**Kick-off memo: die-spray robot**

Die-casting foundries need both halves of the die sprayed with release agent and blown dry in every cycle. We'll build a six-axis spray robot, complete with pedestal, valve cabinet and two-sided spray head. Dealers will sell and service it. Plan for 200 a year. It is a middle-to-premium product: cost matters, but a stopped casting machine costs the customer more.

**Motion**
- Payload 10 kg; reach to the wrist centre 1,420 mm.
- Speeds from J1 to J6: 230, 225, 230, 430, 430 and 630 degrees/s.
- With head and hoses on, the wrist bends 100 degrees each way and the tool makes a full turn each way.
- Tool face to ISO 9409-1-50-4-M6.

**Spraying**
- The die opens 550 mm, and the head hangs between its faces.
- Each half is sprayed and blown separately. Setters re-aim every spray and air jet by hand.
- Supplies: air at 6 bar, release agent at 4 bar, 24 V DC. The robot controller stands apart, on 200 V three-phase.
- An emergency stop shuts off all fluids, and the arm holds its place.

**Installation**
- The platen has four M20 threads on 89 x 150 mm, and two 14 mm pin positions 89 mm apart on the centre line.
- Whole unit under 350 kg. With its door shut, fixed equipment stays within 1.25 m of the pattern's centre and 2.1 m above the platen.
- The arm is mounted without metal contact to the platen.
- A snagged hose may pull 200 N at the highest hose support.
- Wet spray drifts over everything, all shift.

**Service**
- Dealers change the head, or a worn spray valve, at the machine, and restore the arm's zero without measuring equipment.

We have a fabrication and machining shop with paint and assembly. Foundries, moulders, gear cutters, platers, harness makers and stockists of drives and pneumatics are within reach.

# The design

**What the joints must carry**

The worst pose is the arm stretched level. I estimate 14 kg for the upper arm, 20 for the elbow, 12 for the forearm and 3 for the wrist. With 10 kg at the wrist, their levers about J2 are 0.30, 0.60, 0.95, 1.27 and 1.27 m. That makes 44 kg m, or 433 N m. About J3 the forearm, wrist and payload ask about 127 N m.

The head I have in mind weighs about 8.6 kg, with its centre 0.37 m from J5. Held level it asks 8.6 x 9.81 x 0.37 = 31 N m. Hanging at 45 degrees, it adds about 22 N m to both sums above.

**Seven hoses decide the layout**

Separate control of each half needs blow air, atomising air and pilot air for each, plus one liquid line: two 12 mm hoses and five of 8 mm. They have a cross-section of 477 mm². The tool flange's 29 mm bore has 660 mm², which leaves too little room to twist. The hoses therefore run outside, and only the wrist's wires go through J4.

From the forearm strap to the head the bundle hangs in a free loop of 1,300 mm. A straight wrist needs 503 mm, and one turn at 125 mm radius another 785, so 12 mm is spare. A rotary union would save the loop, but needs seven passages and more seals in the spray.

The cabinet could stand on the floor, but the hoses would be longer. I put it on a beam from the pedestal. Its 70 kg, 0.52 m from the table's edge, gives 360 N m. On the 140 x 70 x 5 box that is about 8 MPa.

**Six drives**

The links are 150 mm out to the shoulder, 600 of upper arm, then 150 across and 655 along. Reach is 150 + 600 + 672 = 1,422 mm.

- J1: a 1.5 kW motor beside the axis, a 17/79 spur pair and a hollow 27:1 cycloidal reducer. This leaves the axis free for cables. 4.8 N m x 125 x 0.68 gives 410 N m.
- J2: 1.5 kW through 153:1, 585 N m rated against 455.
- J3: 750 W through 137:1, held to the reducer's 245 N m, against 149.
- J4: 400 W, a spur pair and a hollow strain-wave unit, 58 N m against the head's 31.
- J5: 200 W through 83.5:1, 40 N m.
- J6: 200 W through 51:1, held to 12 N m by its bevel pair.

The J5 and J6 motors could sit behind the elbow and drive nested shafts. Every turn of J4 would then also turn J5 and J6, and the shafts would fill the cable way. I put both in the forearm, with hypoid sets at the wrist. The price is that J5 still turns J6, which the controller must correct.

**Aluminium joints that must not slip**

The upper arm is A356-T6, which yields at 165 MPa. An M12 screw at 45 kN under a bare 18 mm head would press 45,000/111 = 405 MPa into it. A 5 mm steel ring under all eight heads spreads that load. Friction then holds 8 x 45 kN x 0.15 x 0.046 m = 2,480 N m, against J2's peak of 1,200. A dowel and a diamond pin keep the position when the arm is changed.

J1's stop is a 25 mm pin of 42CrMo4. The drive's peak puts 9 kN on it, 97 mm above its socket: 570 MPa, under its 750 MPa yield. In a crash it bends and is renewed, but the turret must come off for that.

**Shutting the spray at the nozzle**

With the liquid valve only in the cabinet, some 7 m of hose could drip on the die. Each of the eight nozzle bodies therefore has its own needle, lifted by pilot air, and no wires go near the die. The spring holds 26 N shut and 37 N open. Liquid at 4 bar lifts with 8 N, and pilot air at 4.8 bar on 113 mm² with 54 N. The needle closes on an acetal seat, which a pin through the orifice pushes out for renewal.

Sixteen ball-jointed tips and sixteen soft copper tubes are aimed by hand. Straight tubes measure 457 mm over their jets, which leaves 46 mm on each side in a 550 mm opening.

**Keeping spray out and the platen isolated**

Motors and their plugs are IP67. Outside the bought reducers, lip seals in the wet run on hardened 420 stainless. A cloth boot covers the head's fittings. The arm's adapter plate stands on phenolic bushes, with more bushes under the nuts; they also keep the studs clear of its holes. With straight edges the plate would clear the welded tray bracket by only 2 mm and the beam's end by 4, and a deeper connector hood would clear the deck by 4, which wet spray could bridge. Plate and bracket are therefore notched, and the hood's sides end higher, to leave 14 mm at each, the height of the bushes.

**Making 200 a year**

Base and turret are sand-cast iron, where mass hurts least. Arm, elbow, forearm cases and wrist housing are sand-cast aluminium, since dies would not pay at this volume. Castings get 1.3 degrees of draft, and 3 mm or more of stock on the main machined faces. Frame and cabinet are laser-cut plate, bent sheet and sawn tube, welded.

Spur gears are turned, hobbed and case-hardened. Hypoid and bevel pairs are bought; the hypoids are lapped together. The manifold bars are cut from an extrusion with its galleries already in it. The three covers are moulded in PC-ABS for their rounded, deep shapes; at 200 a year their tools are my least certain expense.

**Cables, assembly and service**

Fine-stranded wires rise through J1, loop round J2 and J3, and pass J4 in a 31 mm tube. They lie loose in sleeves and are tied on the J1 and J4 axes, so that they twist between ties.

The turret is built upside down: the reducer goes in, then the base. Elbow, wrist and head are built on the bench. The wrist's harness is threaded through J4 as the wrist goes on. Once its boot is unscrewed, the head comes off by four M6 screws, one hose tie and its hose connections. A 5 mm pin through both links sets J1, J2, J3 and J5 to zero; paired dots set J4 and J6.

**Check against the brief**

- Volume: the processes suit 200 a year; not costed.
- Reach: met, 1,422 mm.
- Payload: missed with a long tool held level. I allow 22 N m of static load at J5, so the 8.6 kg head must hang within 45 degrees of vertical. That suits the spraying. Before release, J5's hypoid set and the wrist's bearings must be made to bear 10 kg at the same distance, 10 x 9.81 x 0.37 = 36 N m; its drive gives 40 by estimate, to be measured with the hoses on. J2, J3 and J4 then carry 469, 163 and 36 N m, within their ratings. The model doesn't have the stronger wrist yet: it still has the hypoid set and bearings that I hold to 22 N m.
- Speeds: met one axis at a time, though J5 then runs its motor at 5,986 of 6,000 rpm. With J5 at full speed against it, J6's 6,000 rpm motor allows about 490 degrees/s, not 630. This stays open: I must ask the memo's author whether both speeds are needed at once. If so, J6's ratio must fall from 51:1 to 42:1.
- Wrist bend: 120 degrees each way, where the head would meet the forearm. Full tool turn: not shown yet, as 12 mm to spare on an assumed radius is too little. Before release the loop must be tried with the wrist bent 100 degrees each way, and lengthened if it pulls; hose life to be tested. The loop also swings wide on the far side, and paths must allow for it.
- Tool face: met, with four M6 threads on a 50 mm circle, a 31.5 mm pilot and a 6 mm pin hole.
- Die opening: met by the head; the hose loop must stay above the die. Separate halves and hand aiming: met. Spray pattern and drying: to be tested.
- Supplies: met on paper, with air fittings for 16 bar, a liquid valve for 10 bar, 24 V valves and 200 V motors; hose losses to be tested.
- Emergency stop: valves close at rest, springs shut the needles, and every motor has a brake. The controller's stop must also cut the valves' 24 V. The brakes' holding torques are still to be specified: J2's needs at least 469/153 = 3.1 N m. Then to be tested.
- Platen pattern: met, with 22 mm holes on 89 x 150 mm and two 14 mm pin holes 89 mm apart. Mass: 315 kg by estimate, to be weighed.
- Space: met, 1.11 m out and about 1.83 m up.
- Insulation: no metal contact, and 14 mm of air at the tray bracket, the beam's end and the deck. Spray that lies on the bushes could still conduct. To be tested.
- Hose pull: met by estimate. The nearer cabinet foot may take it all, 3.2 kN at a screw 65 mm outside the upright; its 47 x 15 mm top plate then sees about 120 MPa, and yields at 235.
- Wet duty: to be tested.
- Service: met for head, needle seats and zero.

design.py (build123d, millimetres) builds the pieces and their assembly, and ends with product, the parts list, where each made piece names the folder of its shop programs. Its other words: bodies: what moves as one, the first standing still; joins: how the copies of a body hold; joints: a tree, each at 0 in the pose drawn; stops: copies that meet at the end of a range; couples: gears, screws, belts and cables; springs: their two ends; order: each copy with the way it comes from, and how far; show: about six seconds of the product at work; stands: false if it is held, hung or bolted down; mounted: what a wall, door or bench holds; yearly: how many are made in a year; spec: the ratings, loads, sizes and flows of such a product; drives: what moves each axis; tools: tool points with their payload; harnesses: wires and cables with their ends, holds and runs, cut to length; tolerances: datums, sizes and fits that matter, by piece. Part 1 of 6:

FILE: design.py
"""Six-axis die-spray robot with its pedestal, valve cabinet and two-sided spray head."""

import math
from bisect import bisect
from collections import defaultdict
from dataclasses import dataclass
from functools import cache
from itertools import accumulate

from build123d import *


# ---------------------------------------------------------------- axes
BASE_FACE = 225  # the arm's foot above the platen
SHOULDER_OUT, SHOULDER_UP = 150, 450
UPPER_ARM = 600
ELBOW_OFFSET, FOREARM = 150, 655  # reach 1422
WRIST = 100
J1, J2, FOREARM_DIP, J4, J5 = 7, 32, 23, 9, 67

# Each link has its own frame: forward is -x, and the motor side is -y.
AT_BASE = Pos(0, 0, BASE_FACE)
AT_TURRET = AT_BASE * Rot(0, 0, J1)
AT_ARM = AT_TURRET * Pos(-SHOULDER_OUT, 0, SHOULDER_UP) * Rot(0, J2, 0)
AT_ELBOW = AT_ARM * Pos(0, 0, UPPER_ARM) * Rot(0, -J2 - FOREARM_DIP, 0)
AT_FOREARM = AT_ELBOW * Pos(0, 0, ELBOW_OFFSET) * Rot(J4, 0, 0)
AT_WRIST = AT_FOREARM * Pos(-FOREARM, 0, 0) * Rot(0, 90 - J5, 0)
AT_HEAD = AT_WRIST * Pos(0, 0, -WRIST)

# ---------------------------------------------------------------- shop standards and features
DRAFT = math.tan(math.radians(1.3))
STOCK = 3  # machining stock on castings
FIT = 0.02  # off a spigot or shaft that slides into an H7 seat
PIN_PRESS = 0.02  # on a p6 shank that is pressed into an H7 hole
WIDE_FIT = 0.12  # at seats and spigots that are milled, and not bored or turned
EDGE_BREAK = 0.35  # on cut edges that a hand meets; it is cut, and not drawn
GASKET, SQUEEZED = 0.5, 0.4
SHIM = 0.5  # nominal: each shim's thickness is chosen at assembly
END_FLOAT = 0.3  # beside a ball bearing that no shim sets, so that the covers don't clamp it through its balls
ZERO_PIN = 5  # at zero, a pin of this size enters both links of J1, J2, J3 and J5, and two dots line up on J4 and J6
# Screws and plugs go in with threadlocker, which also seals those that reach a gear chamber or a gallery.
# Bolted faces without a gasket, and the cabinet's back panel, get liquid sealant, which is not drawn
PITCH = {3: 0.5, 4: 0.7, 5: 0.8, 6: 1.0, 8: 1.25, 10: 1.5, 12: 1.75, 16: 2.0}  # ISO 261
CLEAR = {3: 3.4, 4: 4.5, 5: 5.5, 6: 6.6, 8: 9, 10: 11, 12: 13.5, 16: 18, 20: 22}  # ISO 273
KEYS = {11: (4, 1.5), 12: (4, 1.5), 14: (5, 2), 19: (6, 2.5)}  # DIN 6885 by shaft: width, height over the shaft
G18, G14, G38, G12 = (9.728, 0.907), (13.157, 1.337), (16.662, 1.337), (20.955, 1.814)  # ISO 228: diameter, pitch
DRILL_POINT = math.tan(math.radians(20)) / 2  # length of a 140 degree point, in diameters
JIG_POINT = 0.3  # and of the drill press's 118 degrees
CUT = Mode.SUBTRACT
MIDDLE = (0, 0)


def spot(axis, level, uv=MIDDLE):
    """The point at level on an axis; uv are the other two coordinates, in the order x, y, z."""
    xyz = list(uv)
    xyz.insert("xyz".index(axis[-1]), level)
    return Vector(*xyz)


def toward(way):
    """The unit vector of "+x", "-y" and so on."""
    return spot(way, -1 if way[0] == "-" else 1)


def seat(way, level, uv=MIDDLE, turn=0):
    """The place of a part whose z points that way."""
    return Location(Plane(spot(way, level, uv), spot(way, 0, (1, 0)), toward(way))) * Rot(0, 0, turn)


def board_of(axis, level):
    """The sketch plane across an axis."""
    return {"x": Plane.YZ.offset(level), "y": Plane.XZ.offset(-level), "z": Plane.XY.offset(level)}[axis[-1]]


def polar(r, angle, centre=MIDDLE):
    return centre[0] + r * math.cos(math.radians(angle)), centre[1] + r * math.sin(math.radians(angle))


def bolt_circle(pcd, count, centre=MIDDLE, start=0):
    return [polar(pcd / 2, start + 360 * k / count, centre) for k in range(count)]


def grid(us, vs):
    return [(u, v) for u in us for v in vs]


def both(size):
    return -size, size


def oblong(u0, u1, v0, v1, r=0):
    return [(u0, v0, r), (u1, v0, r), (u1, v1, r), (u0, v1, r)]


def neighbours(corners):
    """Each corner with its radius and the unit vectors to the corners before and after it."""
    points = [Vector(c[0], c[1]) for c in corners]
    for k, (p, c) in enumerate(zip(points, corners)):
        yield p, c[2] if len(c) > 2 else 0, (points[k - 1] - p).normalized(), (points[(k + 1) % len(points)] - p).normalized()


def outline(corners):
    """The face inside corners (u, v) or (u, v, radius)."""
    if not isinstance(corners, list):
        return corners
    turns, edges = [], []
    for p, r, a, b in neighbours(corners):
        half = math.radians(a.get_angle(b)) / 2
        turns.append((p + a * (r / math.tan(half)), p + (a + b).normalized() * (r / math.sin(half) - r), p + b * (r / math.tan(half))) if r else (p,))
    for here, after in zip(turns, turns[1:] + turns[:1]):
        if len(here) > 1:
            edges.append(Edge.make_three_point_arc(*here))
        if (after[0] - here[-1]).length > 1e-6:
            edges.append(Edge.make_line(here[-1], after[0]))
    return Face(Wire(edges))


def sense(corners):
    return math.copysign(1, sum(a[0] * b[1] - b[0] * a[1] for a, b in zip(corners, [*corners[1:], corners[0]])))


def inset(corners, by):
    """The same outline, drawn further in."""
    out, way = [], sense(corners)
    for p, r, a, b in neighbours(corners):
        m, n = Vector(a.Y, -a.X) * way, Vector(-b.Y, b.X) * way
        q = p + (m + n) * (by / (1 + m.dot(n)))
        out.append((q.X, q.Y, r and max(r - math.copysign(1, b.cross(a).Z * way) * by, 1)))
    return out


def chamfered(profile, edge):
    """A turned profile (r, z) with its outside corners chamfered, but for drilled holes; a third number is that corner's own chamfer."""
    out, way = [], sense(profile)
    for corner, (p, _, a, b) in zip(profile, neighbours(profile)):
        c = corner[2] if len(corner) > 2 else edge
        square = abs(a.dot(b)) < 1e-6 and b.cross(a).Z * way > 0 and p.X > 0 and not (p.X < 4.5 and (a + b).X > 0)
        out += [(q.X, q.Y) for q in ((p + a * c, p + b * c) if square and c else (p,))]
    return out


def slab(corners, axis, a, b, mode=Mode.ADD):
    """Extrudes an outline along an axis, from a to b."""
    with BuildSketch(board_of(axis, a), mode=Mode.PRIVATE) as sketch:
        add(outline(corners))
    return extrude(sketch.sketch, amount=abs(b - a), dir=spot(axis, math.copysign(1, b - a)), mode=mode)


def circles(d, spots):
    with BuildSketch(mode=Mode.PRIVATE) as sketch:
        with Locations(*spots):
            Circle(d / 2)
    return sketch.sketch


def hexagon(across_flats, spots=(MIDDLE,)):
    with BuildSketch(mode=Mode.PRIVATE) as sketch:
        with Locations(*spots):
            RegularPolygon(across_flats / 2, 6, major_radius=False)
    return sketch.sketch


def rods(d, axis, a, b, spots=(MIDDLE,), mode=Mode.ADD):
    return slab(circles(d, spots), axis, a, b, mode)


def turned(profile, edge=0, axis="z", centre=MIDDLE, mode=Mode.ADD, radii=False):
    """Revolves a profile (r, level); with radii, third numbers are radii and not chamfers."""
    plane = Plane(seat("+" + axis, 0, centre) * Rot(90, 0, 0))
    with BuildSketch(plane, mode=Mode.PRIVATE) as sketch:
        add(outline(profile if radii else chamfered(profile, edge)))
    return revolve(sketch.sketch, Axis(spot(axis, 0, centre), spot(axis, 1)), mode=mode)


def ring(bore, d, a, b):
    return [(bore / 2, a), (d / 2, a), (d / 2, b), (bore / 2, b)]


def stepped(start, outside, inside=()):
    """A turned profile from start upward: (diameter, where it ends) for the outside and for the bore."""
    sides = []
    for steps in (outside, inside or [(0, outside[-1][1])]):
        levels = [start, *(z for _, z in steps)]
        sides.append([(d / 2, z) for (d, b), a in zip(steps, levels) for z in (a, b)])
    return sides[0] + sides[1][::-1]


def lofted(axis, sections, ruled=True):
    """The solid through sections (level, corners)."""
    return Solid.make_loft([board_of(axis, level) * outline(corners).outer_wire() for level, corners in sections], ruled)


def round_end(solid, axis, level, radius):
    return solid.fillet(radius, min(solid.faces(), key=lambda f: abs(f.center().dot(spot(axis, 1)) - level)).edges())


def drafted(corners, axis, a, b, edge=0):
    """An outline drawn from the parting at a to b with a casting's draft, and its far edge rounded."""
    solid = lofted(axis, [(a, corners), (b, inset(corners, DRAFT * abs(b - a)))])
    return round_end(solid, axis, b, edge) if edge else solid


def boss(d, axis, a, b, centre=MIDDLE, edge=2, mode=Mode.ADD):
    """A round cast boss, d across at its end b."""
    return turned([(0, a), (d / 2 + DRAFT * abs(b - a), a), (d / 2, b, edge), (0, b)], axis=axis, centre=centre, mode=mode, radii=True)


def pad(d, axis, a, b, centre=MIDDLE, pull="x"):
    """A round cast pad that lies in the parting: its end at b is ridged, for draft along the pull."""
    out = spot(axis, math.copysign(1, b - a))
    ridge = spot(axis, b, centre) + out * (DRAFT * d / 2)
    with BuildPart(mode=Mode.PRIVATE) as ridged:
        rods(d, axis, a, b + math.copysign(d / 10, b - a), [centre])
        for side in both(DRAFT):
            split(bisect_by=Plane(ridge, z_dir=out + spot(pull, side)), keep=Keep.BOTTOM)
    add(ridged.part)


def flowing(axis, stations, step=15):
    """A smooth solid through stations (level, corners), which never swells past them."""
    first, last, sections = stations[0][0], stations[-1][0], []
    count = round(abs(last - first) / step)
    rows = [(level, [size for corner in corners for size in (*corner, 0)[:3]]) for level, corners in stations]
    rates = [[(q - p) / (b - a) for p, q in zip(u, v)] for (a, u), (b, v) in zip(rows, rows[1:])]
    slopes = [rates[0], *([2 * p * q / (p + q) if p * q > 0 else 0 for p, q in zip(a, b)] for a, b in zip(rates, rates[1:])), rates[-1]]
    for level in (first + (last - first) * i / count for i in range(count + 1)):
        k = min(sum((level - at) * (last - first) >= 0 for at, _ in rows), len(rows) - 1) - 1
        h = rows[k + 1][0] - rows[k][0]
        t = (level - rows[k][0]) / h
        sizes = [a + t * t * (3 - 2 * t) * (b - a) + t * (1 - t) * h * ((1 - t) * p - t * q) for a, b, p, q in zip(rows[k][1], rows[k + 1][1], slopes[k], slopes[k + 1])]
        sections.append((level, list(zip(sizes[::3], sizes[1::3], sizes[2::3]))))
    return lofted(axis, sections, ruled=False)


@dataclass
class Holes:
    """Like holes in the face at level, which looks that way. kind: drill, ream, tap (d and depth are the thread's) bore or deep (both with a flat floor)."""
    name: str
    way: str
    level: float
    spots: list
    d: float
    depth: float
    kind: str = "drill"
    through: bool = False
    lead: float = 0  # lead-in chamfer
    pitch: float = 0  # if not coarse
    above: float = 0  # metal that may stand over the face
    reach: float = 0  # how far the face lies below what is round it
    fit: bool = False  # H7
    point: float = DRILL_POINT
    under: float = 1  # drilled below a blind reamed hole

    @property
    def thread_pitch(self):
        return self.pitch or PITCH[self.d]

    @property
    def pilot(self):
        """Diameter and depth of the drilled hole."""
        if self.kind == "tap":
            return round((self.d - self.thread_pitch) * 20) / 20, self.depth + (0 if self.through else 3 * self.thread_pitch)
        if self.kind == "ream":
            return self.d - (0.2 if self.d > 4 else 0.1), self.depth + (0 if self.through else self.under)
        return self.d, self.depth

    def tools(self):
        r, (pilot, deep) = self.d / 2, self.pilot
        points = [(0, self.above), (r + self.lead, self.above), *([(r + self.lead, 0), (r, -self.lead)] if self.lead else []), (r, -self.depth)]
        if self.through or self.kind in ("bore", "deep"):
            points.append((0, -self.depth))
        else:
            points += [(pilot / 2, -self.depth), (pilot / 2, -deep), (0, -deep - self.point * pilot)]
        tool = Solid.revolve(Plane.XZ * outline(list(dict.fromkeys(points))), 360, Axis.Z)
        return [seat(self.way, self.level, uv) * tool for uv in self.spots]

    def threads(self):
        ends = [spot(self.way, self.level, uv) for uv in self.spots]
        return [{"male": False, "d": self.d, "pitch": self.thread_pitch, "from": list(p), "to": list(p - toward(self.way) * self.depth)} for p in ends]


def tapped(name, way, level, spots, m, depth, **more):
    return Holes(name, way, level, spots, m, depth, "tap", **more)


def ported(name, way, level, spots, size, depth, **more):
    return tapped(name, way, level, spots, size[0], depth, pitch=size[1], **more)


def passing(name, way, level, spots, m, depth, **more):
    """Clearance holes for screws of size m."""
    return Holes(name, way, level, spots, CLEAR[m], depth, through=True, **more)


def bored(name, way, level, spots, d, depth, **more):
    return Holes(name, way, level, spots, d, depth, "bore", **more)


def seated(name, way, level, spots, d, depth, lead=0.5, **more):
    """An H7 seat with its lead-in."""
    return Holes(name, way, level, spots, d, depth, "bore", lead=lead, fit=True, **more)


def zero_hole(way, level, at, depth, **more):
    return Holes("zero pin hole", way, level, [at], ZERO_PIN, depth, **more)


def zero_dot(way, level, at, **more):
    return Holes("zero mark", way, level, [at], 2.5, 1.5, **more)


@dataclass
class Milled:
    """What a cutter takes away inside an outline, from top down to level. kind: face, pocket, window, slot, rim (all round an island) or back (a face behind a bore)."""
    name: str
    way: str
    top: float
    level: float
    corners: object
    kind: str = "face"
    island: object = None
    cutter: float = 0
    reach: float = 0

    def tools(self):
        area = outline(self.corners) - outline(self.island) if self.island else outline(self.corners)
        return [Solid.extrude(board_of(self.way, self.level) * face, spot(self.way, self.top - self.level)) for face in area.faces()]


def machine(features):
    """Cuts faces, seats and holes into the part that is being built."""
    for feature in features:
        add(feature.tools(), mode=CUT)


def named(features, name):
    return next(f for f in features if f.name == name)


def threads_of(features):
    return [t for f in features if f.kind == "tap" for t in f.threads()]


def thread(male, d, pitch, a, b):
    return {"male": male, "d": d, "pitch": pitch, "from": [0, 0, a], "to": [0, 0, b]}


def folded(path, t):
    """The section of a sheet that is bent along path, with its thickness on the left and an inside radius of one thickness."""
    points, near, far = [Vector(*p) for p in path], [], []
    ways = [(b - a).normalized() for a, b in zip(points, points[1:])]
    for p, a, b in zip(points, ways[:1] + ways, ways + ways[-1:]):
        m, n, bend = Vector(-a.Y, a.X), Vector(-b.Y, b.X), a.cross(b).Z
        q = p + (m + n) * (t / (1 + m.dot(n)))
        radii = (0, 0) if abs(bend) < 1e-6 else (2 * t, t) if bend > 0 else (t, 2 * t)
        near.append((p.X, p.Y, radii[0]))
        far.append((q.X, q.Y, radii[1]))
    return near + far[::-1]


@dataclass
class Teeth:
    """Involute spur teeth, 20 degrees, from a to b along z."""
    module: float
    count: int
    a: float
    b: float
    backlash = 0.06

    @property
    def tip(self):
        return self.module * (self.count + 2)

    @property
    def root(self):
        return self.module * (self.count - 2.5)

    def flank(self):
        """Radius and half the tooth's angle, from the start of the involute to the tip."""
        pitch, pressure = self.module * self.count / 2, math.radians(20)
        base = pitch * math.cos(pressure)
        low = max(base, self.root / 2)
        half = (math.pi * self.module / 2 - self.backlash) / (2 * pitch) + math.tan(pressure) - pressure
        radii = [low + (self.tip / 2 + 0.05 - low) * k / 2 for k in range(3)]
        return [(r, math.degrees(half - math.tan(math.acos(base / r)) + math.acos(base / r))) for r in radii]

    def tools(self):
        flank, step = self.flank(), 360 / self.count
        up, down = [polar(r, a) for r, a in flank], [polar(r, step - a) for r, a in flank]
        floor = [down[0], polar(self.root / 2, step - flank[0][1]), polar(self.root / 2, flank[0][1]), up[0]]
        mouth = [up[-1], polar(self.tip / 2 + 1, step / 2), down[-1]]
        lines = [Edge.make_line(p, q) for run in (floor, mouth) for p, q in zip(run, run[1:]) if math.dist(p, q) > 1e-6]
        gap = Solid.extrude(Face(Wire([Edge.make_three_point_arc(*up), Edge.make_three_point_arc(*down), *lines])), (0, 0, self.b - self.a))
        return [Pos(0, 0, self.a) * Rot(0, 0, step * k) * gap for k in range(self.count)]


def centres(a, b):
    return a.module * (a.count + b.count) / 2


def meshing(driver, turn, driven, bearing):
    """The angle at which a wheel stands in mesh with a driver that stands at turn; bearing is the direction from the driver to it."""
    return bearing + 180 + 180 / driven.count + (bearing - turn) * driver.count / driven.count


def key(shaft, a, b):
    width, high = KEYS[shaft]
    slab(oblong(0, shaft / 2 + high, *both((width - FIT) / 2)), "z", a, b)


def keyway_depth(shaft):
    return shaft / 2 + KEYS[shaft][1] + 0.3


def keyway(shaft, a, b):
    slab(oblong(0, keyway_depth(shaft), *both(KEYS[shaft][0] / 2)), "z", a, b, CUT)


# ---------------------------------------------------------------- sculpted bodies
def section(x, y0, y1, z0, z1, n, mid, slope, side):
    """The outline across X at x: y0 to y1 wide at height mid, z0 to z1 high. n: 2 an ellipse, 3 full, 6 nearly square; (above, below) if they differ. Both halves lean in from mid by slope, the draft."""
    y, half, edges = (y0 + y1) / 2, (y1 - y0) / 2, []
    for high, power in zip((z1 - mid, z0 - mid), n if isinstance(n, tuple) else (n, n)):
        if abs(high) < 1e-6:
            edges.append(Edge.make_line((x, y1, mid), (x, y0, mid)))
            continue
        lean = min(slope * abs(high), 0.6 * half)
        turns = [k * math.pi / 400 for k in range(401)]
        rise = [abs(math.sin(t)) ** (2 / power) if 0 < k < 400 else 0 for k, t in enumerate(turns)]
        fine = [Vector(x, y + (half - lean * r) * math.copysign(abs(math.cos(t)) ** (2 / power), math.cos(t)), mid + high * r) for t, r in zip(turns, rise)]
        run = [0, *accumulate((b - a).length for a, b in zip(fine, fine[1:]))]
        spots = [(bisect(run, s := run[-1] * k / 12) - 1, s) for k in range(1, 12)]
        points = [fine[0], *(fine[i] + (fine[i + 1] - fine[i]) * ((s - run[i]) / (run[i + 1] - run[i])) for i, s in spots), fine[-1]]
        ways = [Vector(0, -lean, way * high).normalized() * (run[-1] / 12) for way in (1, -1)]
        edges.append(Edge.make_spline(points, ways, parameters=list(range(13)), scale=False))
    return Wire([edges[side < 0], Edge.make_line((x, y0, mid), (x, y1, mid))] if side else edges)


def rounded(s, depth, how):
    """Rows that close the end s over depth: a "dome", a barrel about "y" or "z" (which narrows at its tip, for draft), or "flat" with an edge of that radius."""
    x, y0, y1, z0, z1, n, mid = s
    y, out = (y0 + y1) / 2, []
    for f in (0.12, 0.2, 0.3, 0.4, 0.5, 0.6, 0.7, 0.8, 0.87, 0.93, 0.97, 0.99, 1):
        fy, fz = {"dome": (f, f), "y": (1, f), "z": (f, 1 - (1 - f) ** 4 * 1.3), "flat": (1, 1)}[how]
        edge = abs(depth) * (1 - f) * (how == "flat")
        out.append((x + depth * (1 - math.sqrt(1 - f * f)), y + (y0 - y) * fy + edge, y + (y1 - y) * fy - edge, mid + (z0 - mid) * fz + edge, mid + (z1 - mid) * fz - edge, n, mid))
    return out


def even(rows):
    """Rows at even steps, on curves that pass through the given ones and never overshoot them: a loft through uneven sections bulges."""
    flat = [(*r[:5], *(r[5] if isinstance(r[5], tuple) else (r[5], r[5])), r[6]) for r in rows]
    steps = [math.hypot(b[0] - a[0], max(abs(v - u) for u, v in zip(a[1:5], b[1:5]))) for a, b in zip(flat, flat[1:])]
    rates = [[(v - u) / h for u, v in zip(a, b)] for a, b, h in zip(flat, flat[1:], steps)]
    slopes = [rates[0], *([2 * p * q / (p + q) if p * q > 0 else 0 for p, q in zip(a, b)] for a, b in zip(rates, rates[1:])), rates[-1]]
    out, count = [], min(max(round(sum(steps) / 15), 20), 40)
    for i in range(count):
        s, k = i * sum(steps) / (count - 1), 0
        while k < len(steps) - 1 and s > steps[k]:
            s, k = s - steps[k], k + 1
        t, h = s / steps[k], steps[k]
        r = [(1 + 2 * t) * (1 - t) ** 2 * a + t * (1 - t) ** 2 * h * p + t * t * (3 - 2 * t) * b + t * t * (t - 1) * h * q for a, b, p, q in zip(flat[k], flat[k + 1], slopes[k], slopes[k + 1])]
        out.append((*r[:5], (r[5], r[6]), r[7]))
    return out


def laid(rows, wall, start, end, past):
    rows = [(*r[:5], r[5] if len(r) > 5 else 2.5, r[6] if len(r) > 6 else (r[3] + r[4]) / 2) for r in rows]
    if wall:
        slope = lambda k, i: (rows[min(k + 1, len(rows) - 1)][i] - rows[max(k - 1, 0)][i]) / (rows[min(k + 1, len(rows) - 1)][0] - rows[max(k - 1, 0)][0])
        rows = [(r[0], *(r[i] + wall * math.hypot(1, slope(k, i)) * (1 if i % 2 else -1) for i in range(1, 5)), *r[5:]) for k, r in enumerate(rows)]
    for way, how in ((1, start), (-1, end)):
        first, rest = (rows[0], rows[1:]) if way > 0 else (rows[-1], rows[-2::-1])
        first = (first[0] + way * (wall if how else -past * bool(wall)), *first[1:])
        rows = ((rounded(first, way * max(how[0] - wall, 1), how[1]) if how else [first]) + rest)[::way]
    return even(rows)


def body(rows, wall=0.0, start=None, end=None, side=0, past=1.0, draft=1.5, at=Plane.XY):
    """A smooth solid along X through rows (x, y0, y1, z0, z1, n, mid); n and mid may be left off; mid = z0 (a flat bottom) is for solid bodies with square or dome ends only.
    start, end: (depth, "dome", "y", "z" or "flat") closes that end inside the first or last x, round or with an edge radius, and the next row lies further in than depth; None cuts it square and leaves it open.
    With wall: the room inside, which runs past an open end. side: 1 or -1 gives only what lies above or below mid; a room then reaches 1 past it, so that a half shell is the one less the other. at: where X, Y and Z lie."""
    rows = [(*r[:6], r[6] - side * bool(wall)) for r in laid(rows, wall, start, end, past)]
    near = [(rows[max(k - 1, 0)], rows[min(k + 1, len(rows) - 1)]) for k in range(len(rows))]
    steep = [min(math.hypot(1, max(abs(b[1] - a[1]), abs(b[2] - a[2])) / (b[0] - a[0])), 4) for a, b in near]
    return Solid.make_loft([at * section(*r, math.tan(math.radians(draft)) * s, side) for r, s in zip(rows, steep)])


# ---------------------------------------------------------------- standard parts
CAP_HEADS = {3: (5.5, 2.5), 4: (7, 3), 5: (8.5, 4), 6: (10, 5), 8: (13, 6), 10: (16, 8), 12: (18, 10), 16: (24, 14)}  # ISO 4762: head, key
BUTTON_HEADS = {3: (5.7, 1.65, 2), 4: (7.6, 2.2, 2.5), 5: (9.5, 2.75, 3), 6: (10.5, 3.3, 4)}  # ISO 7380: head, height, key


def make_cap_screw(m, length):
    head, socket = CAP_HEADS[m]
    with BuildPart() as screw:
        turned([(0, -length), (m / 2, -length), (m / 2, 0), (head / 2, 0, 0), (head / 2, m), (0, m)], 0.1 * m)
        slab(hexagon(socket), "z", 0.45 * m, m, CUT)
    return screw.part


def make_button_screw(m, length):
    head, high, socket = BUTTON_HEADS[m]
    with BuildPart() as screw:
        turned([(0, -length), (m / 2, -length), (m / 2, 0), (head / 2, 0), (head / 2, high, 0.85 * high), (0, high)], radii=True)
        slab(hexagon(socket), "z", 0.4 * high, high, CUT)
    return screw.part


def make_washer(bore, d, t):
    with BuildPart() as washer:
        turned(ring(bore, d, 0, t))
    return washer.part


CLINCH_HOLE = 6.4


def make_clinch_nut():
    with BuildPart() as nut:
        turned(stepped(-0.9, [(CLINCH_HOLE, 0), (8.7, 2)], [(5, 2)]))
    return nut.part


def make_nut(m, across_flats, high):
    with BuildPart() as nut:
        slab(hexagon(across_flats), "z", 0, high)
        turned([(m / 2, 0, 0), (0.58 * across_flats, 0), (0.58 * across_flats, high), (m / 2, high, 0)], 0.1 * high, mode=Mode.INTERSECT)
    return nut.part


def make_inner_ring(bore, d, width):
    land = bore + 0.32 * (d - bore)
    with BuildPart() as inner:
        turned(stepped(0, [(land, 0.3 * width), (land - 1.6, 0.7 * width), (land, width)], [(bore, width)]), 0.2)
    return inner.part


def make_outer_ring(bore, d, width):
    """With its cage, which stands back from both faces, and its balls, as a band that runs in the inner ring's groove"""
    gap, race = bore + 0.32 * (d - bore) + 0.1, d - 0.32 * (d - bore)
    with BuildPart() as outer:
        turned(stepped(0, [(d, width)], [(race, 0.5), (gap, 0.3 * width + 0.02), (gap - 1.6, 0.7 * width - 0.02), (gap, width - 0.5), (race, width)]), 0.2)
    return outer.part


# Taper roller bearing 30202
TAPER_BORE = 15  # bore
TAPER_OD = 35  # outside diameter
TAPER_T = 11.75  # width in all, back to back
TAPER_B = 11  # width of the inner ring
TAPER_CW = 10  # width of the outer ring
TAPER_RI = 0.6  # inner ring: corner radius at the back, smallest
TAPER_RO = 0.6  # outer ring: corner radius at the back, smallest
TAPER_ROLLER = 4.7  # roller diameter, middle
TAPER_N = 14  # rollers
TAPER_ANGLE = 13.134  # outer raceway from the axis
TAPER_LEAN = 11.067  # roller axis from the shaft's axis
TAPER_APEX = -57.987  # height where the cones meet
TAPER_S = 65.118  # from there to the roller's middle


def make_taper_outer_ring():
    slope = math.tan(math.radians(TAPER_ANGLE))
    with BuildPart() as ring:
        Cylinder(TAPER_OD / 2, TAPER_CW, align=(Align.CENTER, Align.CENTER, Align.MIN))
        fillet(ring.edges().filter_by(GeomType.CIRCLE).sort_by(Axis.Z)[0], TAPER_RO)
        Cone(0.04 - TAPER_APEX * slope, 0.04 + (TAPER_CW - TAPER_APEX) * slope, TAPER_CW, align=(Align.CENTER, Align.CENTER, Align.MIN), mode=Mode.SUBTRACT)
    return ring.part


def make_taper_inner_ring():
    half = math.radians(TAPER_ANGLE - TAPER_LEAN)  # the roller's own taper
    slope = math.tan(math.radians(TAPER_LEAN) - half)
    long = 0.68 * TAPER_B
    low, high = TAPER_T - 0.87 * TAPER_B, TAPER_T - 0.19 * TAPER_B  # the raceway lies between two ribs
    r_low, r_high = (low - TAPER_APEX) * slope + 0.05, (high - TAPER_APEX) * slope + 0.05
    cage = (TAPER_BORE + TAPER_OD) / 4 + 0.2 * TAPER_ROLLER
    flare = 0.41 * TAPER_B * math.tan(math.radians(TAPER_LEAN))
    with BuildPart() as ring:
        with Locations((0, 0, (low + high) / 2)):
            Cone(cage - flare, cage + flare, 0.82 * TAPER_B)
            Cone(cage - flare - 0.12 * TAPER_ROLLER, cage + flare - 0.12 * TAPER_ROLLER, 0.82 * TAPER_B, mode=Mode.SUBTRACT)
        with Locations(*[Rot(0, 0, 360 * k / TAPER_N) * Pos(0, 0, TAPER_APEX) * Rot(0, TAPER_LEAN, 0) * Pos(0, 0, TAPER_S) for k in range(TAPER_N)]):
            Cone((TAPER_S - long / 2) * math.tan(half), (TAPER_S + long / 2) * math.tan(half), long)
        with BuildSketch(Plane.XZ):
            Polygon((TAPER_BORE / 2, TAPER_T - TAPER_B), (r_low + 0.12 * TAPER_ROLLER, TAPER_T - TAPER_B), (r_low + 0.12 * TAPER_ROLLER, low), (r_low, low), (r_high, high),
                    (r_high + 0.35 * TAPER_ROLLER, high), (r_high + 0.35 * TAPER_ROLLER, TAPER_T), (TAPER_BORE / 2, TAPER_T), align=None)
        revolve(axis=Axis.Z)
        fillet(ring.edges().filter_by(GeomType.CIRCLE).group_by(Axis.Z)[-1].sort_by(SortBy.RADIUS)[0], TAPER_RI)
    return ring.part


def make_lip_seal(shaft, d, width):
    """Its back lies on z = 0, and its open side, with the spring, looks to +z."""
    r, h = shaft / 2, (d - shaft) / 2
    lip = [(0.25, 0), (1, 0), (1, 1), (0.75, 1), (0.75, 0.3), (0.4, 0.3), (0.4, 0.95), (0.2, 0.95), (0, 0.75), (0, 0.6), (0.25, 0.3)]
    with BuildPart() as seal:
        turned([(r + a * h, b * width) for a, b in lip])
    return seal.part


def make_o_ring(bore, cord):
    with BuildPart() as o_ring:
        Torus((bore + cord) / 2, cord / 2)
    return o_ring.part


def make_hole_plug(hole):
    with BuildPart() as plug:
        turned(stepped(-5, [(hole, 0), (hole + 4, 1.5)], [(hole - 5, -1), (0, 1.5)]), 0.5)
    return plug.part


def make_screw_plug(d, length, head):
    """DIN 908, with its seal."""
    with BuildPart() as plug:
        turned(stepped(-length, [(d, 0), (head, 3)]), 0.4)
        slab(hexagon(d / 2), "z", -1, 3, CUT)
    return plug.part


def make_rod(d, length):
    with BuildPart() as rod:
        turned(ring(0, d, -length, 0), 0.08 * d)
    return rod.part


def make_dowel(d, length):
    with BuildPart() as dowel:
        turned(ring(0, d, 0, length), 0.1 * d)
    return dowel.part


def make_diamond_pin(d, length, foot, shank):
    """Above its round shank it is relieved to two lands, which lie on y: its hole may be off by 0.14 either way along x."""
    land, waist, r = d / 15, 0.36 * d, (foot + PIN_PRESS) / 2
    with BuildPart() as pin:
        turned(ring(0, d - 2 * FIT, 0, length), 0.1 * d)
        slab([(waist, 0), (land, d / 2), (-land, d / 2), (-waist, 0), (-land, -d / 2), (land, -d / 2)], "z", shank, length, Mode.INTERSECT)
        turned([(0, 0), (r, 0), (r, shank, 0), (0, shank)], 0.1 * d)
    return pin.part


def make_set_screw(d, length):
    with BuildPart() as screw:
        turned(ring(0, d, -length, 0), 0.08 * d)
        slab(hexagon(round(d) / 2), "z", -length / 2, 0, CUT)
    return screw.part


def make_insert(m, length):
    with BuildPart() as insert:
        turned(ring(m, m + 1, -length, 0))
    return insert.part


def make_standoff(m, across_flats, length, stud):
    with BuildPart() as standoff:
        slab(hexagon(across_flats), "z", 0, length)
        rods(m, "z", -stud, 0)
        rods(m, "z", length - stud - 1, length, mode=CUT)
    return standoff.part


PUSH_IN = {8: (G18, 6, 13.5, 18, 5.5), 10: (G14, 7, 17, 21, 7), 12: (G38, 8, 21, 24, 9), 16: (G12, 10, 26, 30, 12)}  # by hose: thread, its length, body, height, bore


def make_push_in_fitting(hose):
    (d, _), length, across, high, bore = PUSH_IN[hose]
    with BuildPart() as fitting:
        turned(stepped(-length, [(d, 0), (across, high - 3), (hose + 2, high - 1.5), (across - 1, high)], [(bore, 3), (hose, high)]), 0.3)
    return fitting.part


FITTING_KNEE, FITTING_ARM = Pos(0, 0, 21) * Rot(0, 90, 0), 24


def make_elbow_fitting(hose=12):
    """Its arm swivels on the stem, and points to +x."""
    (d, _), length, across, _, bore = PUSH_IN[hose]
    knee, end = FITTING_KNEE.position.Z, FITTING_ARM
    with BuildPart() as fitting:
        turned(stepped(-length, [(d, 0), (across, 6), (across - 1, knee + 10)]), 0.3)
        add(FITTING_KNEE * turned(stepped(0, [(across - 3, end - 3), (hose + 2, end - 1.5), (across - 4, end)]), 0.3, mode=Mode.PRIVATE))
        rods(bore, "z", -length, knee + 5, mode=CUT)
        add(FITTING_KNEE * turned(stepped(0, [(bore - 0.5, 8), (hose, end)]), mode=Mode.PRIVATE), mode=CUT)
    return fitting.part


def make_grommet(bore, hole, wall):
    with BuildPart() as grommet:
        turned(stepped(-wall - 2, [(hole + 4, -wall), (hole, 0), (hole + 4, 2)], [(bore, 2)]), 0.6)
    return grommet.part


STOP_PIN, STOP_DEEP, STOP_SLEEVE, SLEEVE_BORE = 16, 22, 22, 15.6
FRONT_BUFFER, REAR_BUFFER = (25, 20, 8, 10), (63, 68, 12, 16)  # diameter and height, and those of the stud


def make_buffer(d, high, m, stud):
    with BuildPart() as buffer:
        turned(stepped(-stud, [(m, 0), (d, high)]), 0.8)
    return buffer.part


TIE_MOUNT = 21


def make_tie_mount():
    """The harness lies along x, over the screw's head."""
    with BuildPart() as mount:
        rods(20, "z", 0, 10)
        slab(oblong(*both(19), *both(10), 3), "z", 10, TIE_MOUNT)
        turned(stepped(0, [(CLEAR[8], 5), (14, TIE_MOUNT)]), mode=CUT)
        for x in both(12.5):
            slab(oblong(x - 4, x + 4, 14, 17), "y", -10, 10, CUT)
    return mount.part


# ---------------------------------------------------------------- servomotors: sizes
@dataclass
class Motor:
    """The flange face lies on z = 0, the shaft points to -z and the sockets to +x."""
    name: str
    square: float
    pcd: float
    screw: int
    spigot: float
    shaft: int
    shaft_length: float
    stator: float  # where the stator, the brake and the encoder end
    brake: float
    length: float
    torque: float
    amps: float
    grams: float
    top_speed = 6000
    flange = 8
    socket = 11  # height of the sockets

    @property
    def draw_bolt(self):
        return {11: 4, 14: 5, 19: 6}[self.shaft]

    @property
    def bore(self):
        return 0.55 * self.square

    def holes(self, centre=MIDDLE):
        return bolt_circle(self.pcd, 4, centre, 45)

    def mouths(self):
        """Middle and way out of the power socket and of the encoder socket."""
        side = self.square / 2
        if self.square > 60:
            return [((side + self.socket, 0, self.stator + 14), (1, 0, 0)), ((side + self.socket, 0, self.brake + 13), (1, 0, 0))]
        return [((side + 7, 12, self.stator - 4), (0, 0, 1)), ((side + 5, -10, self.brake + 18), (0, 0, 1))]

    def waist(self):
        """The body's section, with its corners cut back for the screws."""
        h = self.square / 2
        c = (self.pcd / 2 - self.screw - 1) * math.sqrt(2) - h
        return [(h, -c, 3), (h, c, 3), (c, h, 3), (-c, h, 3), (-h, c, 3), (-h, -c, 3), (-c, -h, 3), (c, -h, 3)]


M1500 = Motor("1500 W", 100, 115, 8, 95, 19, 26, 115, 154, 182, 4.8, 8.2, 5600)
M750 = Motor("750 W", 80, 90, 5, 70, 19, 26, 86, 114, 140, 2.4, 4.1, 3000)
M400 = Motor("400 W", 60, 70, 4, 50, 14, 24.5, 78, 110, 135, 1.27, 2.4, 1700)
M200 = Motor("200 W", 60, 70, 4, 50, 11, 17, 59, 91, 116, 0.64, 1.5, 1300)


def make_motor_stator(m):
    with BuildPart() as stator:
        slab(oblong(*both(m.square / 2), *both(m.square / 2)), "z", 0, m.flange)
        rods(m.pcd + 2.4 * m.screw, "z", 0, m.flange, mode=Mode.INTERSECT)
        turned(ring(0, m.spigot - FIT, -3, 1), 0.5)
        slab(m.waist(), "z", m.flange, m.stator)
        rods(CLEAR[m.screw], "z", 0, m.flange, m.holes(), CUT)
        (x, y, z), _ = m.mouths()[0]
        if m.square <= 60:
            slab(oblong(m.square / 2 - 6, x + 6.5, y - 7, y + 7, 1), "z", z - 18, z)
        turned(stepped(-3, [(m.shaft + 6.1, 14), (m.bore, m.stator - 10), (m.shaft + 0.1, m.stator)]), mode=CUT)
    return stator.part


def make_motor_brake(m):
    with BuildPart() as brake:
        slab(inset(m.waist(), 0.5), "z", m.stator, m.brake)
        (x, _, z), _ = m.mouths()[0]
        if m.square > 60:
            slab(oblong(-10, 10, z - 10, z + 10, 5), "x", m.square / 2 - 1, x)
        turned(stepped(m.stator, [(m.bore + 8, m.stator + 8), (8.1, m.brake)]), mode=CUT)
    return brake.part


def make_motor_encoder(m):
    r = 27 if m.square < 100 else 40
    with BuildPart() as encoder:
        turned([(14, m.brake), (r, m.brake), (r - 1, m.length, 4), (0, m.length), (0, m.brake + 10), (14, m.brake + 10)], radii=True)
        (x, y, z), _ = m.mouths()[1]
        slab(oblong(18, m.square / 2 + m.socket, y - 9, y + 9, 1), "z", *((z - 9, z + 9) if m.square > 60 else (z - 15, z)))
    return encoder.part


def make_motor_rotor(m):
    """Shaft with its key, magnets, brake disc and code disc."""
    steps = [(m.shaft - FIT, -4), (m.shaft + 6, 14.2), (m.bore - 1, m.stator - 10.2), (m.shaft, m.stator + 2), (m.bore + 6, m.stator + 6), (8, m.brake + 5), (24, m.brake + 7)]
    with BuildPart() as rotor:
        turned(stepped(-m.shaft_length, steps), 0.4)
        key(m.shaft, round(-0.82 * m.shaft_length), -5)
        machine(rotor_thread(m))
    return rotor.part


def rotor_thread(m):
    return [tapped("draw bolt", "-z", -m.shaft_length, [MIDDLE], m.draw_bolt, 3 * m.draw_bolt)]


# ---------------------------------------------------------------- reducers: sizes
@dataclass
class Reducer:
    """A two-stage cycloidal reducer. Its flange seats on z = 0 and its output looks to +z."""
    d: float
    spigot: float
    spigot_length: float
    pcd: float
    screws: int
    screw: int
    nose: float  # where the case ends
    out_d: float
    out_face: float
    out_pcd: float
    out_screws: int
    out_screw: int
    dowel: int
    motor: Motor
    motor_face: float
    ratio: int
    torque: float
    flange = 16
    dowel_depth = 13

    def holes(self, centre=MIDDLE):
        return bolt_circle(self.pcd, self.screws, centre, 180 / self.screws)

    def out_holes(self, centre=MIDDLE):
        return bolt_circle(self.out_pcd, self.out_screws, centre)

    def dowels(self, centre=MIDDLE, hand=1):
        """Between the output screws; hand is -1 as the arm sees them."""
        return bolt_circle(self.out_pcd, 2, centre, hand * 180 / self.out_screws)

    def out_threads(self):
        return [tapped("output", "+z", self.out_face, self.out_holes(), self.out_screw, 1.8 * self.out_screw)]

    @property
    def sun_end(self):
        return self.motor_face + self.motor.shaft_length + 18


R2 = Reducer(183, 148, 34, 166, 12, 8, 20, 130, 30, 92, 8, 12, 12, M1500, -61, 153, 600)
R3 = Reducer(133, 106, 10, 121, 8, 6, 42, 92, 48, 60, 6, 10, 10, M750, -20, 137, 245)


def make_reducer_case(r):
    with BuildPart() as case:
        turned(stepped(-r.spigot_length, [(r.spigot - FIT, 0), (r.d, r.flange), (r.spigot, r.nose)], [(r.out_d + 0.1, 0), (r.out_d + 8.1, 12), (r.out_d + 0.1, r.nose)]), 0.8)
        rods(CLEAR[r.screw], "z", 0, r.flange, r.holes(), CUT)
    return case.part


def make_reducer_output(r):
    """The carrier, with the cranks, discs and main bearings."""
    outside = [(r.out_d, 0.05), (r.out_d + 8, 11.95), (r.out_d - FIT, r.out_face)]
    with BuildPart() as carrier:
        turned(stepped(1 - r.spigot_length, outside, [(34, r.sun_end - 10), (19, r.sun_end + 8), (0, r.out_face)]), 0.8)
        machine([*r.out_threads(), Holes("dowels", "+z", r.out_face, r.dowels(), r.dowel, r.dowel_depth, "ream")])
    return carrier.part


def make_reducer_input(r):
    """The input gear, in the frame of the motor whose shaft it sits on."""
    tip, m = -r.motor.shaft_length, r.motor
    with BuildPart() as gear:
        turned(stepped(tip - 18, [(18, tip - 6), (32, -4)], [(CLEAR[m.draw_bolt], tip - 1), (m.shaft, -4)]), 0.5)
        keyway(m.shaft, tip, -4)
    return gear.part


# The hollow J1 reducer is drawn at its height above the arm's foot.
R1_D, R1_CARRIER, R1_BORE, R1_INPUT, R1_RATIO = 202, 150, 43, 66, 27
R1_SEAT, R1_LOW, R1_TOP, R1_INPUT_TOP = 192, 198, 250, 254
R1_CASE_HOLES = bolt_circle(184, 12, start=15)
R1_CASE = [bored("heads", "-z", R1_LOW, R1_CASE_HOLES, 14, 16), passing("case screws", "-z", R1_LOW + 16, R1_CASE_HOLES, 8, 36)]
R1_CARRIER_THREADS = [tapped("base screws", "-z", R1_SEAT, bolt_circle(104, 8), 10, 20), tapped("tube screws", "-z", R1_SEAT, bolt_circle(58, 3), 4, 10)]
R1_INPUT_THREADS = [tapped("gear screws", "+z", R1_INPUT_TOP, bolt_circle(55, 6), 4, 10)]
R1_GREASE_WAY = polar(60, 157.5)  # down through the carrier, between two cranks


def make_j1_reducer_case():
    with BuildPart() as case:
        turned(stepped(R1_LOW, [(R1_D - FIT, R1_TOP)], [(R1_CARRIER + 0.1, 212), (162.1, 232), (R1_CARRIER + 0.1, R1_TOP)]), 0.8)
        machine(R1_CASE)
    return case.part


def make_j1_reducer_carrier():
    with BuildPart() as carrier:
        turned(stepped(R1_SEAT, [(R1_CARRIER - FIT, 212.05), (162, 231.95), (R1_CARRIER, R1_TOP - 2)], [(R1_BORE, 215), (R1_INPUT + 6.1, 225), (R1_INPUT + 0.1, R1_TOP - 2)]), 0.8)
        machine(R1_CARRIER_THREADS)
        rods(10, "z", R1_SEAT, R1_TOP, [R1_GREASE_WAY], CUT)
    return carrier.part


def make_j1_reducer_input():
    with BuildPart() as sleeve:
        turned(stepped(215.05, [(R1_INPUT + 6, 224.95), (R1_INPUT - FIT, R1_INPUT_TOP)], [(R1_BORE, R1_INPUT_TOP)]), 0.5)
        machine(R1_INPUT_THREADS)
    return sleeve.part


# Hollow strain-wave unit, size 32: its flange seats on z = 0.
R4_D, R4_FLANGE, R4_BODY, R4_DEPTH, R4_OUT_D, R4_OUT, R4_BORE, R4_SHAFT, R4_INPUT, R4_INPUT_END, R4_RATIO = 147, 11, 115, 32.5, 97, 25, 36, 44, 54, -39.5, 50
R4_PCD, R4_OUT_PCD, R4_IN_PCD = 132, 68, 45
R4_OUT_THREADS = [tapped("forearm screws", "+z", R4_OUT, bolt_circle(R4_OUT_PCD, 12), 5, 10)]
R4_IN_THREADS = [tapped("gear screws", "-z", R4_INPUT_END, bolt_circle(R4_IN_PCD, 6), 4, 7, through=True)]


def make_j4_reducer_case():
    with BuildPart() as case:
        turned(stepped(-R4_DEPTH, [(R4_BODY - FIT, 0), (R4_D, R4_FLANGE), (R4_BODY - FIT, R4_OUT - 1)], [(R4_SHAFT + 0.1, 2), (R4_OUT_D + 6.1, 12), (R4_OUT_D + 0.1, R4_OUT - 1)]), 0.5)
        rods(CLEAR[5], "z", 0, R4_FLANGE, bolt_circle(R4_PCD, 12), CUT)
    return case.part


def make_j4_reducer_output():
    with BuildPart() as disc:
        turned(stepped(2.05, [(R4_OUT_D + 6, 11.95), (R4_OUT_D, R4_OUT)], [(R4_SHAFT + 0.1, R4_OUT - 2), (R4_SHAFT + 8, R4_OUT)]), 0.5)
        machine(R4_OUT_THREADS)
    return disc.part


def make_j4_reducer_input():
    with BuildPart() as shaft:
        turned(stepped(R4_INPUT_END, [(R4_INPUT - FIT, -R4_DEPTH - 0.1), (R4_SHAFT, R4_OUT - 3)], [(R4_BORE, R4_OUT - 3)]), 0.5)
        machine(R4_IN_THREADS)
    return shaft.part


# ---------------------------------------------------------------- base
FOOT_HALF, FOOT_PAD, BASE_TOP, BASE_CEILING, BASE_BACK = 141.5, 18, 195, 176, 132
FOOT_BOLTS = grid(both(125), both(125))
PANEL_SCREWS = grid(both(65), (52, 148))
EARTH_SCREW, EARTH_LUG = polar(52, -22.5), 0.8
# A dog under the turret meets the base's stop pin half a degree past each end of J1's range. The pin stands free in a slot, and bears the drive's peak (9 kN, 570 MPa) as a spring.
# In a crash it bends at 20 kN, takes up the stretched arm's 520 J in 26 mm, and is then renewed
STOP_ANGLE, J1_PIN, PIN_FOOT, PIN_ROOT, PIN_TOP, DOG, DOG_DEEP = 93, 25, 80, 135, 245, 22, 31
BASE_STOP, TURRET_STOP, J1_ZERO = polar(116, STOP_ANGLE), polar(115, STOP_ANGLE + 180), polar(113, 5)
J1_STOP_PIN = [(0, PIN_FOOT), ((J1_PIN - FIT) / 2, PIN_FOOT), ((J1_PIN - FIT) / 2, PIN_ROOT + 15), (8, PIN_TOP - 17), (8, PIN_TOP), (0, PIN_TOP)]
J1_STOP_DOG = stepped(-DOG_DEEP, [(DOG + 0.03, 16)])
LUG_SIDES, LUG_BACK = [BASE_STOP[0] + x for x in both(50)], 146
PIN_LOCK = (BASE_STOP[0], 105)
# Grease goes in at the turret's front, and leaves under the reducer
J1_DRAIN, DRAIN_FACE = (R1_GREASE_WAY[1], 185), -119
BASE_CUTS = [
    Milled("foot", "-z", -STOCK, 0, oblong(*both(145), -145, LUG_BACK + 3)),
    Holes("foot bolts", "-z", 0, FOOT_BOLTS, CLEAR[16], FOOT_PAD + 2, through=True),
    bored("bolt seats", "+z", FOOT_PAD + 2, FOOT_BOLTS, 28, 2),
    Milled("top", "+z", BASE_TOP + STOCK, BASE_TOP, oblong(*both(110), -110, LUG_BACK)),
    Milled("stop pin slot", "+z", BASE_TOP, PIN_ROOT, Pos(BASE_STOP) * SlotOverall(64, J1_PIN + 1, STOP_ANGLE - 90), "pocket", cutter=20),
    Holes("stop pin socket", "+z", PIN_ROOT, [BASE_STOP], J1_PIN, PIN_ROOT - PIN_FOOT, "deep", reach=BASE_TOP - PIN_ROOT, fit=True),
    zero_hole("+z", BASE_TOP, J1_ZERO, 10, kind="ream"),
    Milled("drain", "-z", 0, 4, oblong(*both(8), 115, LUG_BACK + 8, 5.5), "pocket", cutter=10),
    seated("carrier seat", "+z", BASE_TOP, [MIDDLE], R1_CARRIER + WIDE_FIT, BASE_TOP - R1_SEAT, lead=0.8),
    bored("cable way", "+z", R1_SEAT, [MIDDLE], 76, 22, through=True),
    Milled("screw seat", "+z", BASE_CEILING - 5, BASE_CEILING, circles(126, [MIDDLE]), "back", cutter=66, reach=40),
    passing("carrier screws", "+z", R1_SEAT, R1_CARRIER_THREADS[0].spots, 10, 21),
    tapped("earth screw", "+z", R1_SEAT, [EARTH_SCREW], 5, R1_SEAT - BASE_CEILING, through=True),
    Holes("grease way", "+z", R1_SEAT, [R1_GREASE_WAY], 10, 10),
    Holes("dowel holes", "-z", 0, grid(both(96), both(130)), 8, FOOT_PAD + 2, "ream", through=True),
]

BASE_SIDE_HOLES = [
    tapped("panel screws", "+x", BASE_BACK, PANEL_SCREWS, 5, 14, through=True),
    ported("J1 drain plug", "-x", DRAIN_FACE - 5, [J1_DRAIN], G18, 14),
    Holes("J1 drain", "-x", DRAIN_FACE - 5, [J1_DRAIN], 6, 66, through=True),
    tapped("stop pin lock", "+y", LUG_BACK, [PIN_LOCK], 8, 20, through=True),
    Holes("weep hole", "+y", LUG_BACK, [(BASE_STOP[0] + 17, PIN_ROOT + 2.5)], 6, 20, point=JIG_POINT),
]


@cache
def base_core():
    with BuildPart() as core:
        turned([(0, -30), (126, -30), (128, -STOCK), (113, BASE_CEILING + 2, 12), (65, BASE_CEILING + 2), (61, BASE_CEILING - STOCK), (35.5, BASE_CEILING - STOCK), (34, 220), (0, 220)], radii=True)
        add(drafted(oblong(30, BASE_BACK - 10, *both(84), 12), "z", -STOCK, 164, 6))
        add(drafted(oblong(BASE_BACK - 8, BASE_BACK + 40, *both(92), 4), "z", -STOCK, 180) & Solid.make_box(60, 200, 200, Plane((BASE_BACK, -100, -10))))
        slab(oblong(*both(56), 48, 152, 12), "x", BASE_BACK - 20, BASE_BACK + 5)
        add(drafted(oblong(*LUG_SIDES, 88, LUG_BACK, 10), "z", BASE_TOP, PIN_FOOT - 10, 4), mode=CUT)
    return core.part


@cache
def base_casting():
    with BuildPart() as casting:
        turned([(0, -STOCK), (140, -STOCK), (124, BASE_TOP - 2, 7), (106, BASE_TOP - 1.5), (104, BASE_TOP + STOCK), (0, BASE_TOP + STOCK)], radii=True)
        add(drafted(oblong(30, BASE_BACK + 5, *both(96), 16), "z", -STOCK, 176, 6))
        fillet(casting.edges(Select.NEW).filter_by_position(Axis.Z, 0, BASE_TOP), 5)
        with PolarLocations(0, 4):
            add(drafted(oblong(52, FOOT_HALF, 52, FOOT_HALF, 8), "z", -STOCK, FOOT_PAD + 2, 2))
        fillet(casting.edges(Select.NEW).filter_by_position(Axis.Z, 0, BASE_TOP), 4)
        add(drafted(oblong(*LUG_SIDES, 84, LUG_BACK, 12), "z", -STOCK, BASE_TOP + STOCK - 0.5, 2))  # the stop pin's lug
        add(base_core(), mode=CUT)
    return casting.part


def make_j1_stop_pin():
    with BuildPart() as pin:
        turned(J1_STOP_PIN, 1)
    return pin.part


def make_j1_stop_dog():
    with BuildPart() as dog:
        turned(J1_STOP_DOG, 1)
    return dog.part


def make_base():
    with BuildPart() as base:
        add(base_casting())
        machine(BASE_CUTS + BASE_SIDE_HOLES)
    return base.part


# ---------------------------------------------------------------- J1 drive
CENTRE_TEETH = Teeth(1.5, 79, 0, 14)
J1_MOTOR_SEAT = 312
J1_TEETH = Teeth(1.5, 17, -60, -46)
J1_MOTOR = (0, -centres(J1_TEETH, CENTRE_TEETH))
CENTRE_GEAR = stepped(0, [(CENTRE_TEETH.tip, CENTRE_TEETH.b)], [(R1_INPUT, 2), (R1_BORE, 9), (R1_INPUT, CENTRE_TEETH.b)])
CENTRE_GEAR_CUTS = [passing("screws", "+z", 9, R1_INPUT_THREADS[0].spots, 4, 7)]
J1_PINION = stepped(J1_TEETH.a, [(J1_TEETH.tip, J1_TEETH.b), (21, -32), (30, -4)], [(11, J1_TEETH.a + 7), (CLEAR[6], -27), (M1500.shaft, -4)])
J1_KEYWAY, J1_TUBE_TOP, J1_SEAL = (M1500.shaft, -22, -4), 292, (40, 52, 7)
J1_TUBE = stepped(R1_SEAT - 4, [(70, R1_SEAT), (R1_BORE - FIT, R1_SEAT + 8), (J1_SEAL[0], J1_TUBE_TOP)], [(36, J1_TUBE_TOP)])
J1_TUBE_CUTS = [passing("screws", "-z", R1_SEAT - 4, R1_CARRIER_THREADS[1].spots, 4, 4)]
J1_TUBE_BUSH = [(15, -10, 1.5), (18.03, -10), (18.03, 0), (19.5, 0, 0), (19.5, 5), (15, 5, 3)]  # the harness bends over it


def make_centre_gear():
    with BuildPart() as gear:
        turned(CENTRE_GEAR, 0.4)
        machine([CENTRE_TEETH, *CENTRE_GEAR_CUTS])
    return gear.part


def make_j1_pinion():
    with BuildPart() as pinion:
        turned(J1_PINION, 0.4)
        machine([J1_TEETH])
        keyway(*J1_KEYWAY)
    return pinion.part


def make_j1_cable_tube():
    with BuildPart() as tube:
        turned(J1_TUBE, 0.6)
        machine(J1_TUBE_CUTS)
    return tube.part


def make_j1_tube_bush():
    with BuildPart() as bush:
        turned(J1_TUBE_BUSH, 0.6)
    return bush.part


# ---------------------------------------------------------------- turret
SHOULDER = (-SHOULDER_OUT, SHOULDER_UP)
TURRET_PARTING, TURRET_LOW, TURRET_DECK, J2_SEAT = -20, 247, 286, -14
J2_MOTOR_SEAT = J2_SEAT + R2.motor_face
TURRET_PLAN = [(-145, TURRET_PARTING), (-141, -130, 92), (128, -130, 104), (132, TURRET_PARTING), (128, 122, 110), (-128, 122, 112)]
TURRET_WALL = [(-58, 272), (-58, 546, 60), (-246, 546, 95), (-246, 418, 95), (-178, 325, 40), (-178, 272, 6)]
SHOULDER_COVER_SCREWS = grid([-72], (396, 452))
TURRET_CABLE_WAY = (-98, 324)
TURRET_CLAMPS = [(0, 84), (-96, 58)]
LIFTING_HOLES = [(108, 36), (30, 108), (-60, 98)]
TURRET_EYE, WALL_EYE, WALL_EYE_SEAT = (112, -20), (-186, -44), 545
J1_VENT, J2_GREASE = [(-48, 22)], grid([-89], (424, 478))
J1_INLET, TURRET_FRONT = (-15, 276), -134
# Just past the ends of J2's range, the upper arm meets a buffer on a cast lug, or its own buffer meets an anvil.
# The lug's buffer, 207 from the axis, takes the drive's peak with 5.8 kN, and the stretched arm's 380 J with 41 kN in 19 mm
J2_LUG, LUG_TOP, LUG_HALF = (57, 62), 306, 35.5
J2_ANVIL = [(-115, 246), (-115, 283), (-135.5, 283, 4), (-149, 246, 4)]
TURRET_CUTS = [
    Milled("underside", "-z", TURRET_LOW - 8, TURRET_LOW, oblong(-150, 145, -140, 130)),
    seated("reducer seat", "-z", TURRET_LOW, [MIDDLE], R1_D + WIDE_FIT, R1_TOP - TURRET_LOW, lead=0.8),
    bored("gear chamber", "-z", R1_TOP, [MIDDLE], 128, 20),
    seated("seal seat", "-z", R1_TOP + 20, [MIDDLE], J1_SEAL[1], 7.5, lead=0.8),
    bored("cable way", "-z", R1_TOP + 27.5, [MIDDLE], 42, 14, through=True),
    Holes("pinion way", "-z", R1_TOP, [J1_MOTOR], 36, 66, "deep", through=True),
    tapped("reducer screws", "-z", R1_TOP, R1_CASE_HOLES, 8, 17),
    Milled("J1 motor face", "+z", J1_MOTOR_SEAT + 6, J1_MOTOR_SEAT, oblong(-53, 65, -132, -15), "shelf", cutter=80),
    bored("J1 pinion mouth", "+z", J1_MOTOR_SEAT, [J1_MOTOR], 52, 5),
    Milled("J1 motor seat", "+z", J1_MOTOR_SEAT, J1_MOTOR_SEAT - 4, circles(M1500.spigot + WIDE_FIT, [J1_MOTOR]), "back", cutter=50, reach=40),
    tapped("J1 motor screws", "+z", J1_MOTOR_SEAT, M1500.holes(J1_MOTOR), 8, 16),
    Milled("J2 reducer face", "+y", J2_SEAT + STOCK, J2_SEAT, circles(194, [SHOULDER])),
    seated("J2 reducer seat", "+y", J2_SEAT, [SHOULDER], R2.spigot + WIDE_FIT, R2.spigot_length + 2, lead=0.8),
    tapped("J2 reducer screws", "+y", J2_SEAT, R2.holes(SHOULDER), 8, 17),
    Milled("J2 motor face", "-y", J2_MOTOR_SEAT - STOCK - 1, J2_MOTOR_SEAT, [(-262, 292, 11), (-67, 292, 11), (-67, 322), (-40, 322, 11), (-40, 560, 11), (-262, 560, 11)], "pocket", cutter=20),
    seated("J2 motor seat", "-y", J2_MOTOR_SEAT, [SHOULDER], M1500.spigot, 26, through=True),
    tapped("J2 motor screws", "-y", J2_MOTOR_SEAT, M1500.holes(SHOULDER), 8, 15),
    Holes("motor cable way", "-y", J2_MOTOR_SEAT, [TURRET_CABLE_WAY], 34, 56, "deep", through=True, lead=1, reach=40),
    tapped("cover pillars", "-y", J2_MOTOR_SEAT, SHOULDER_COVER_SCREWS, 10, 17),
    tapped("J2 grease plugs", "-y", J2_MOTOR_SEAT, J2_GREASE, 10, 9, pitch=1),
    Holes("J2 grease ways", "-y", J2_MOTOR_SEAT, J2_GREASE, 6, 27, through=True),
    bored("J1 vent seat", "+z", TURRET_DECK, J1_VENT, 16, 4, reach=40),
    tapped("J1 vent plug", "+z", TURRET_DECK - 4, J1_VENT, 10, 12, through=True, pitch=1, reach=40),
    tapped("clamp screws", "-z", TURRET_LOW, [*TURRET_CLAMPS, TURRET_EYE, *LIFTING_HOLES], 8, TURRET_DECK - TURRET_LOW, through=True),
    bored("clamp seats", "+z", TURRET_DECK, [*TURRET_CLAMPS, TURRET_EYE], 22, 3),
    bored("buffer seat", "+z", LUG_TOP + 5, [J2_LUG], 2 * LUG_HALF + 3, 5),
    tapped("buffer", "+z", LUG_TOP, [J2_LUG], REAR_BUFFER[2], REAR_BUFFER[3] + 3),
    Milled("eye bolt seat", "-y", -59, TURRET_PARTING + 1, oblong(WALL_EYE[0] - 24, WALL_EYE[0] + 24, WALL_EYE_SEAT, WALL_EYE_SEAT + 23, 10.5), "pocket", cutter=20, reach=40),
    tapped("transport holes", "-y", TURRET_FRONT, grid((-70, 30), [270]), 8, 12),
    tapped("J1 inlet plug", "-y", TURRET_FRONT, [J1_INLET], 10, 8, pitch=1),
    Holes("J1 grease inlet", "-y", TURRET_FRONT, [J1_INLET], 5, 57),
    Milled("gutter from the tube's seal", "+z", TURRET_DECK, R1_TOP + 27, oblong(-26, -14, 0, 130, 5.5), "pocket", cutter=10, reach=30),
    Holes("stop dog", "-z", TURRET_LOW, [TURRET_STOP], DOG, DOG_DEEP, "deep", lead=0.5, fit=True),
    zero_hole("-z", TURRET_LOW, J1_ZERO, TURRET_DECK - TURRET_LOW, kind="ream", through=True),
]
J2_ZERO = (100, 52)  # radius and angle
TURRET_HOLES = [zero_hole("-y", J2_MOTOR_SEAT, polar(*J2_ZERO, SHOULDER), TURRET_PARTING - J2_MOTOR_SEAT, through=True), tapped("eye bolt", "+z", WALL_EYE_SEAT, [WALL_EYE], 8, 15)]


@cache
def turret_core():
    with BuildPart() as core:
        turned([(0, -100), (42, -100), (44, -47), (69, -46, 6), (71, -15), (69, 15), (0, 15)], axis="y", centre=SHOULDER, radii=True)
    return core.part
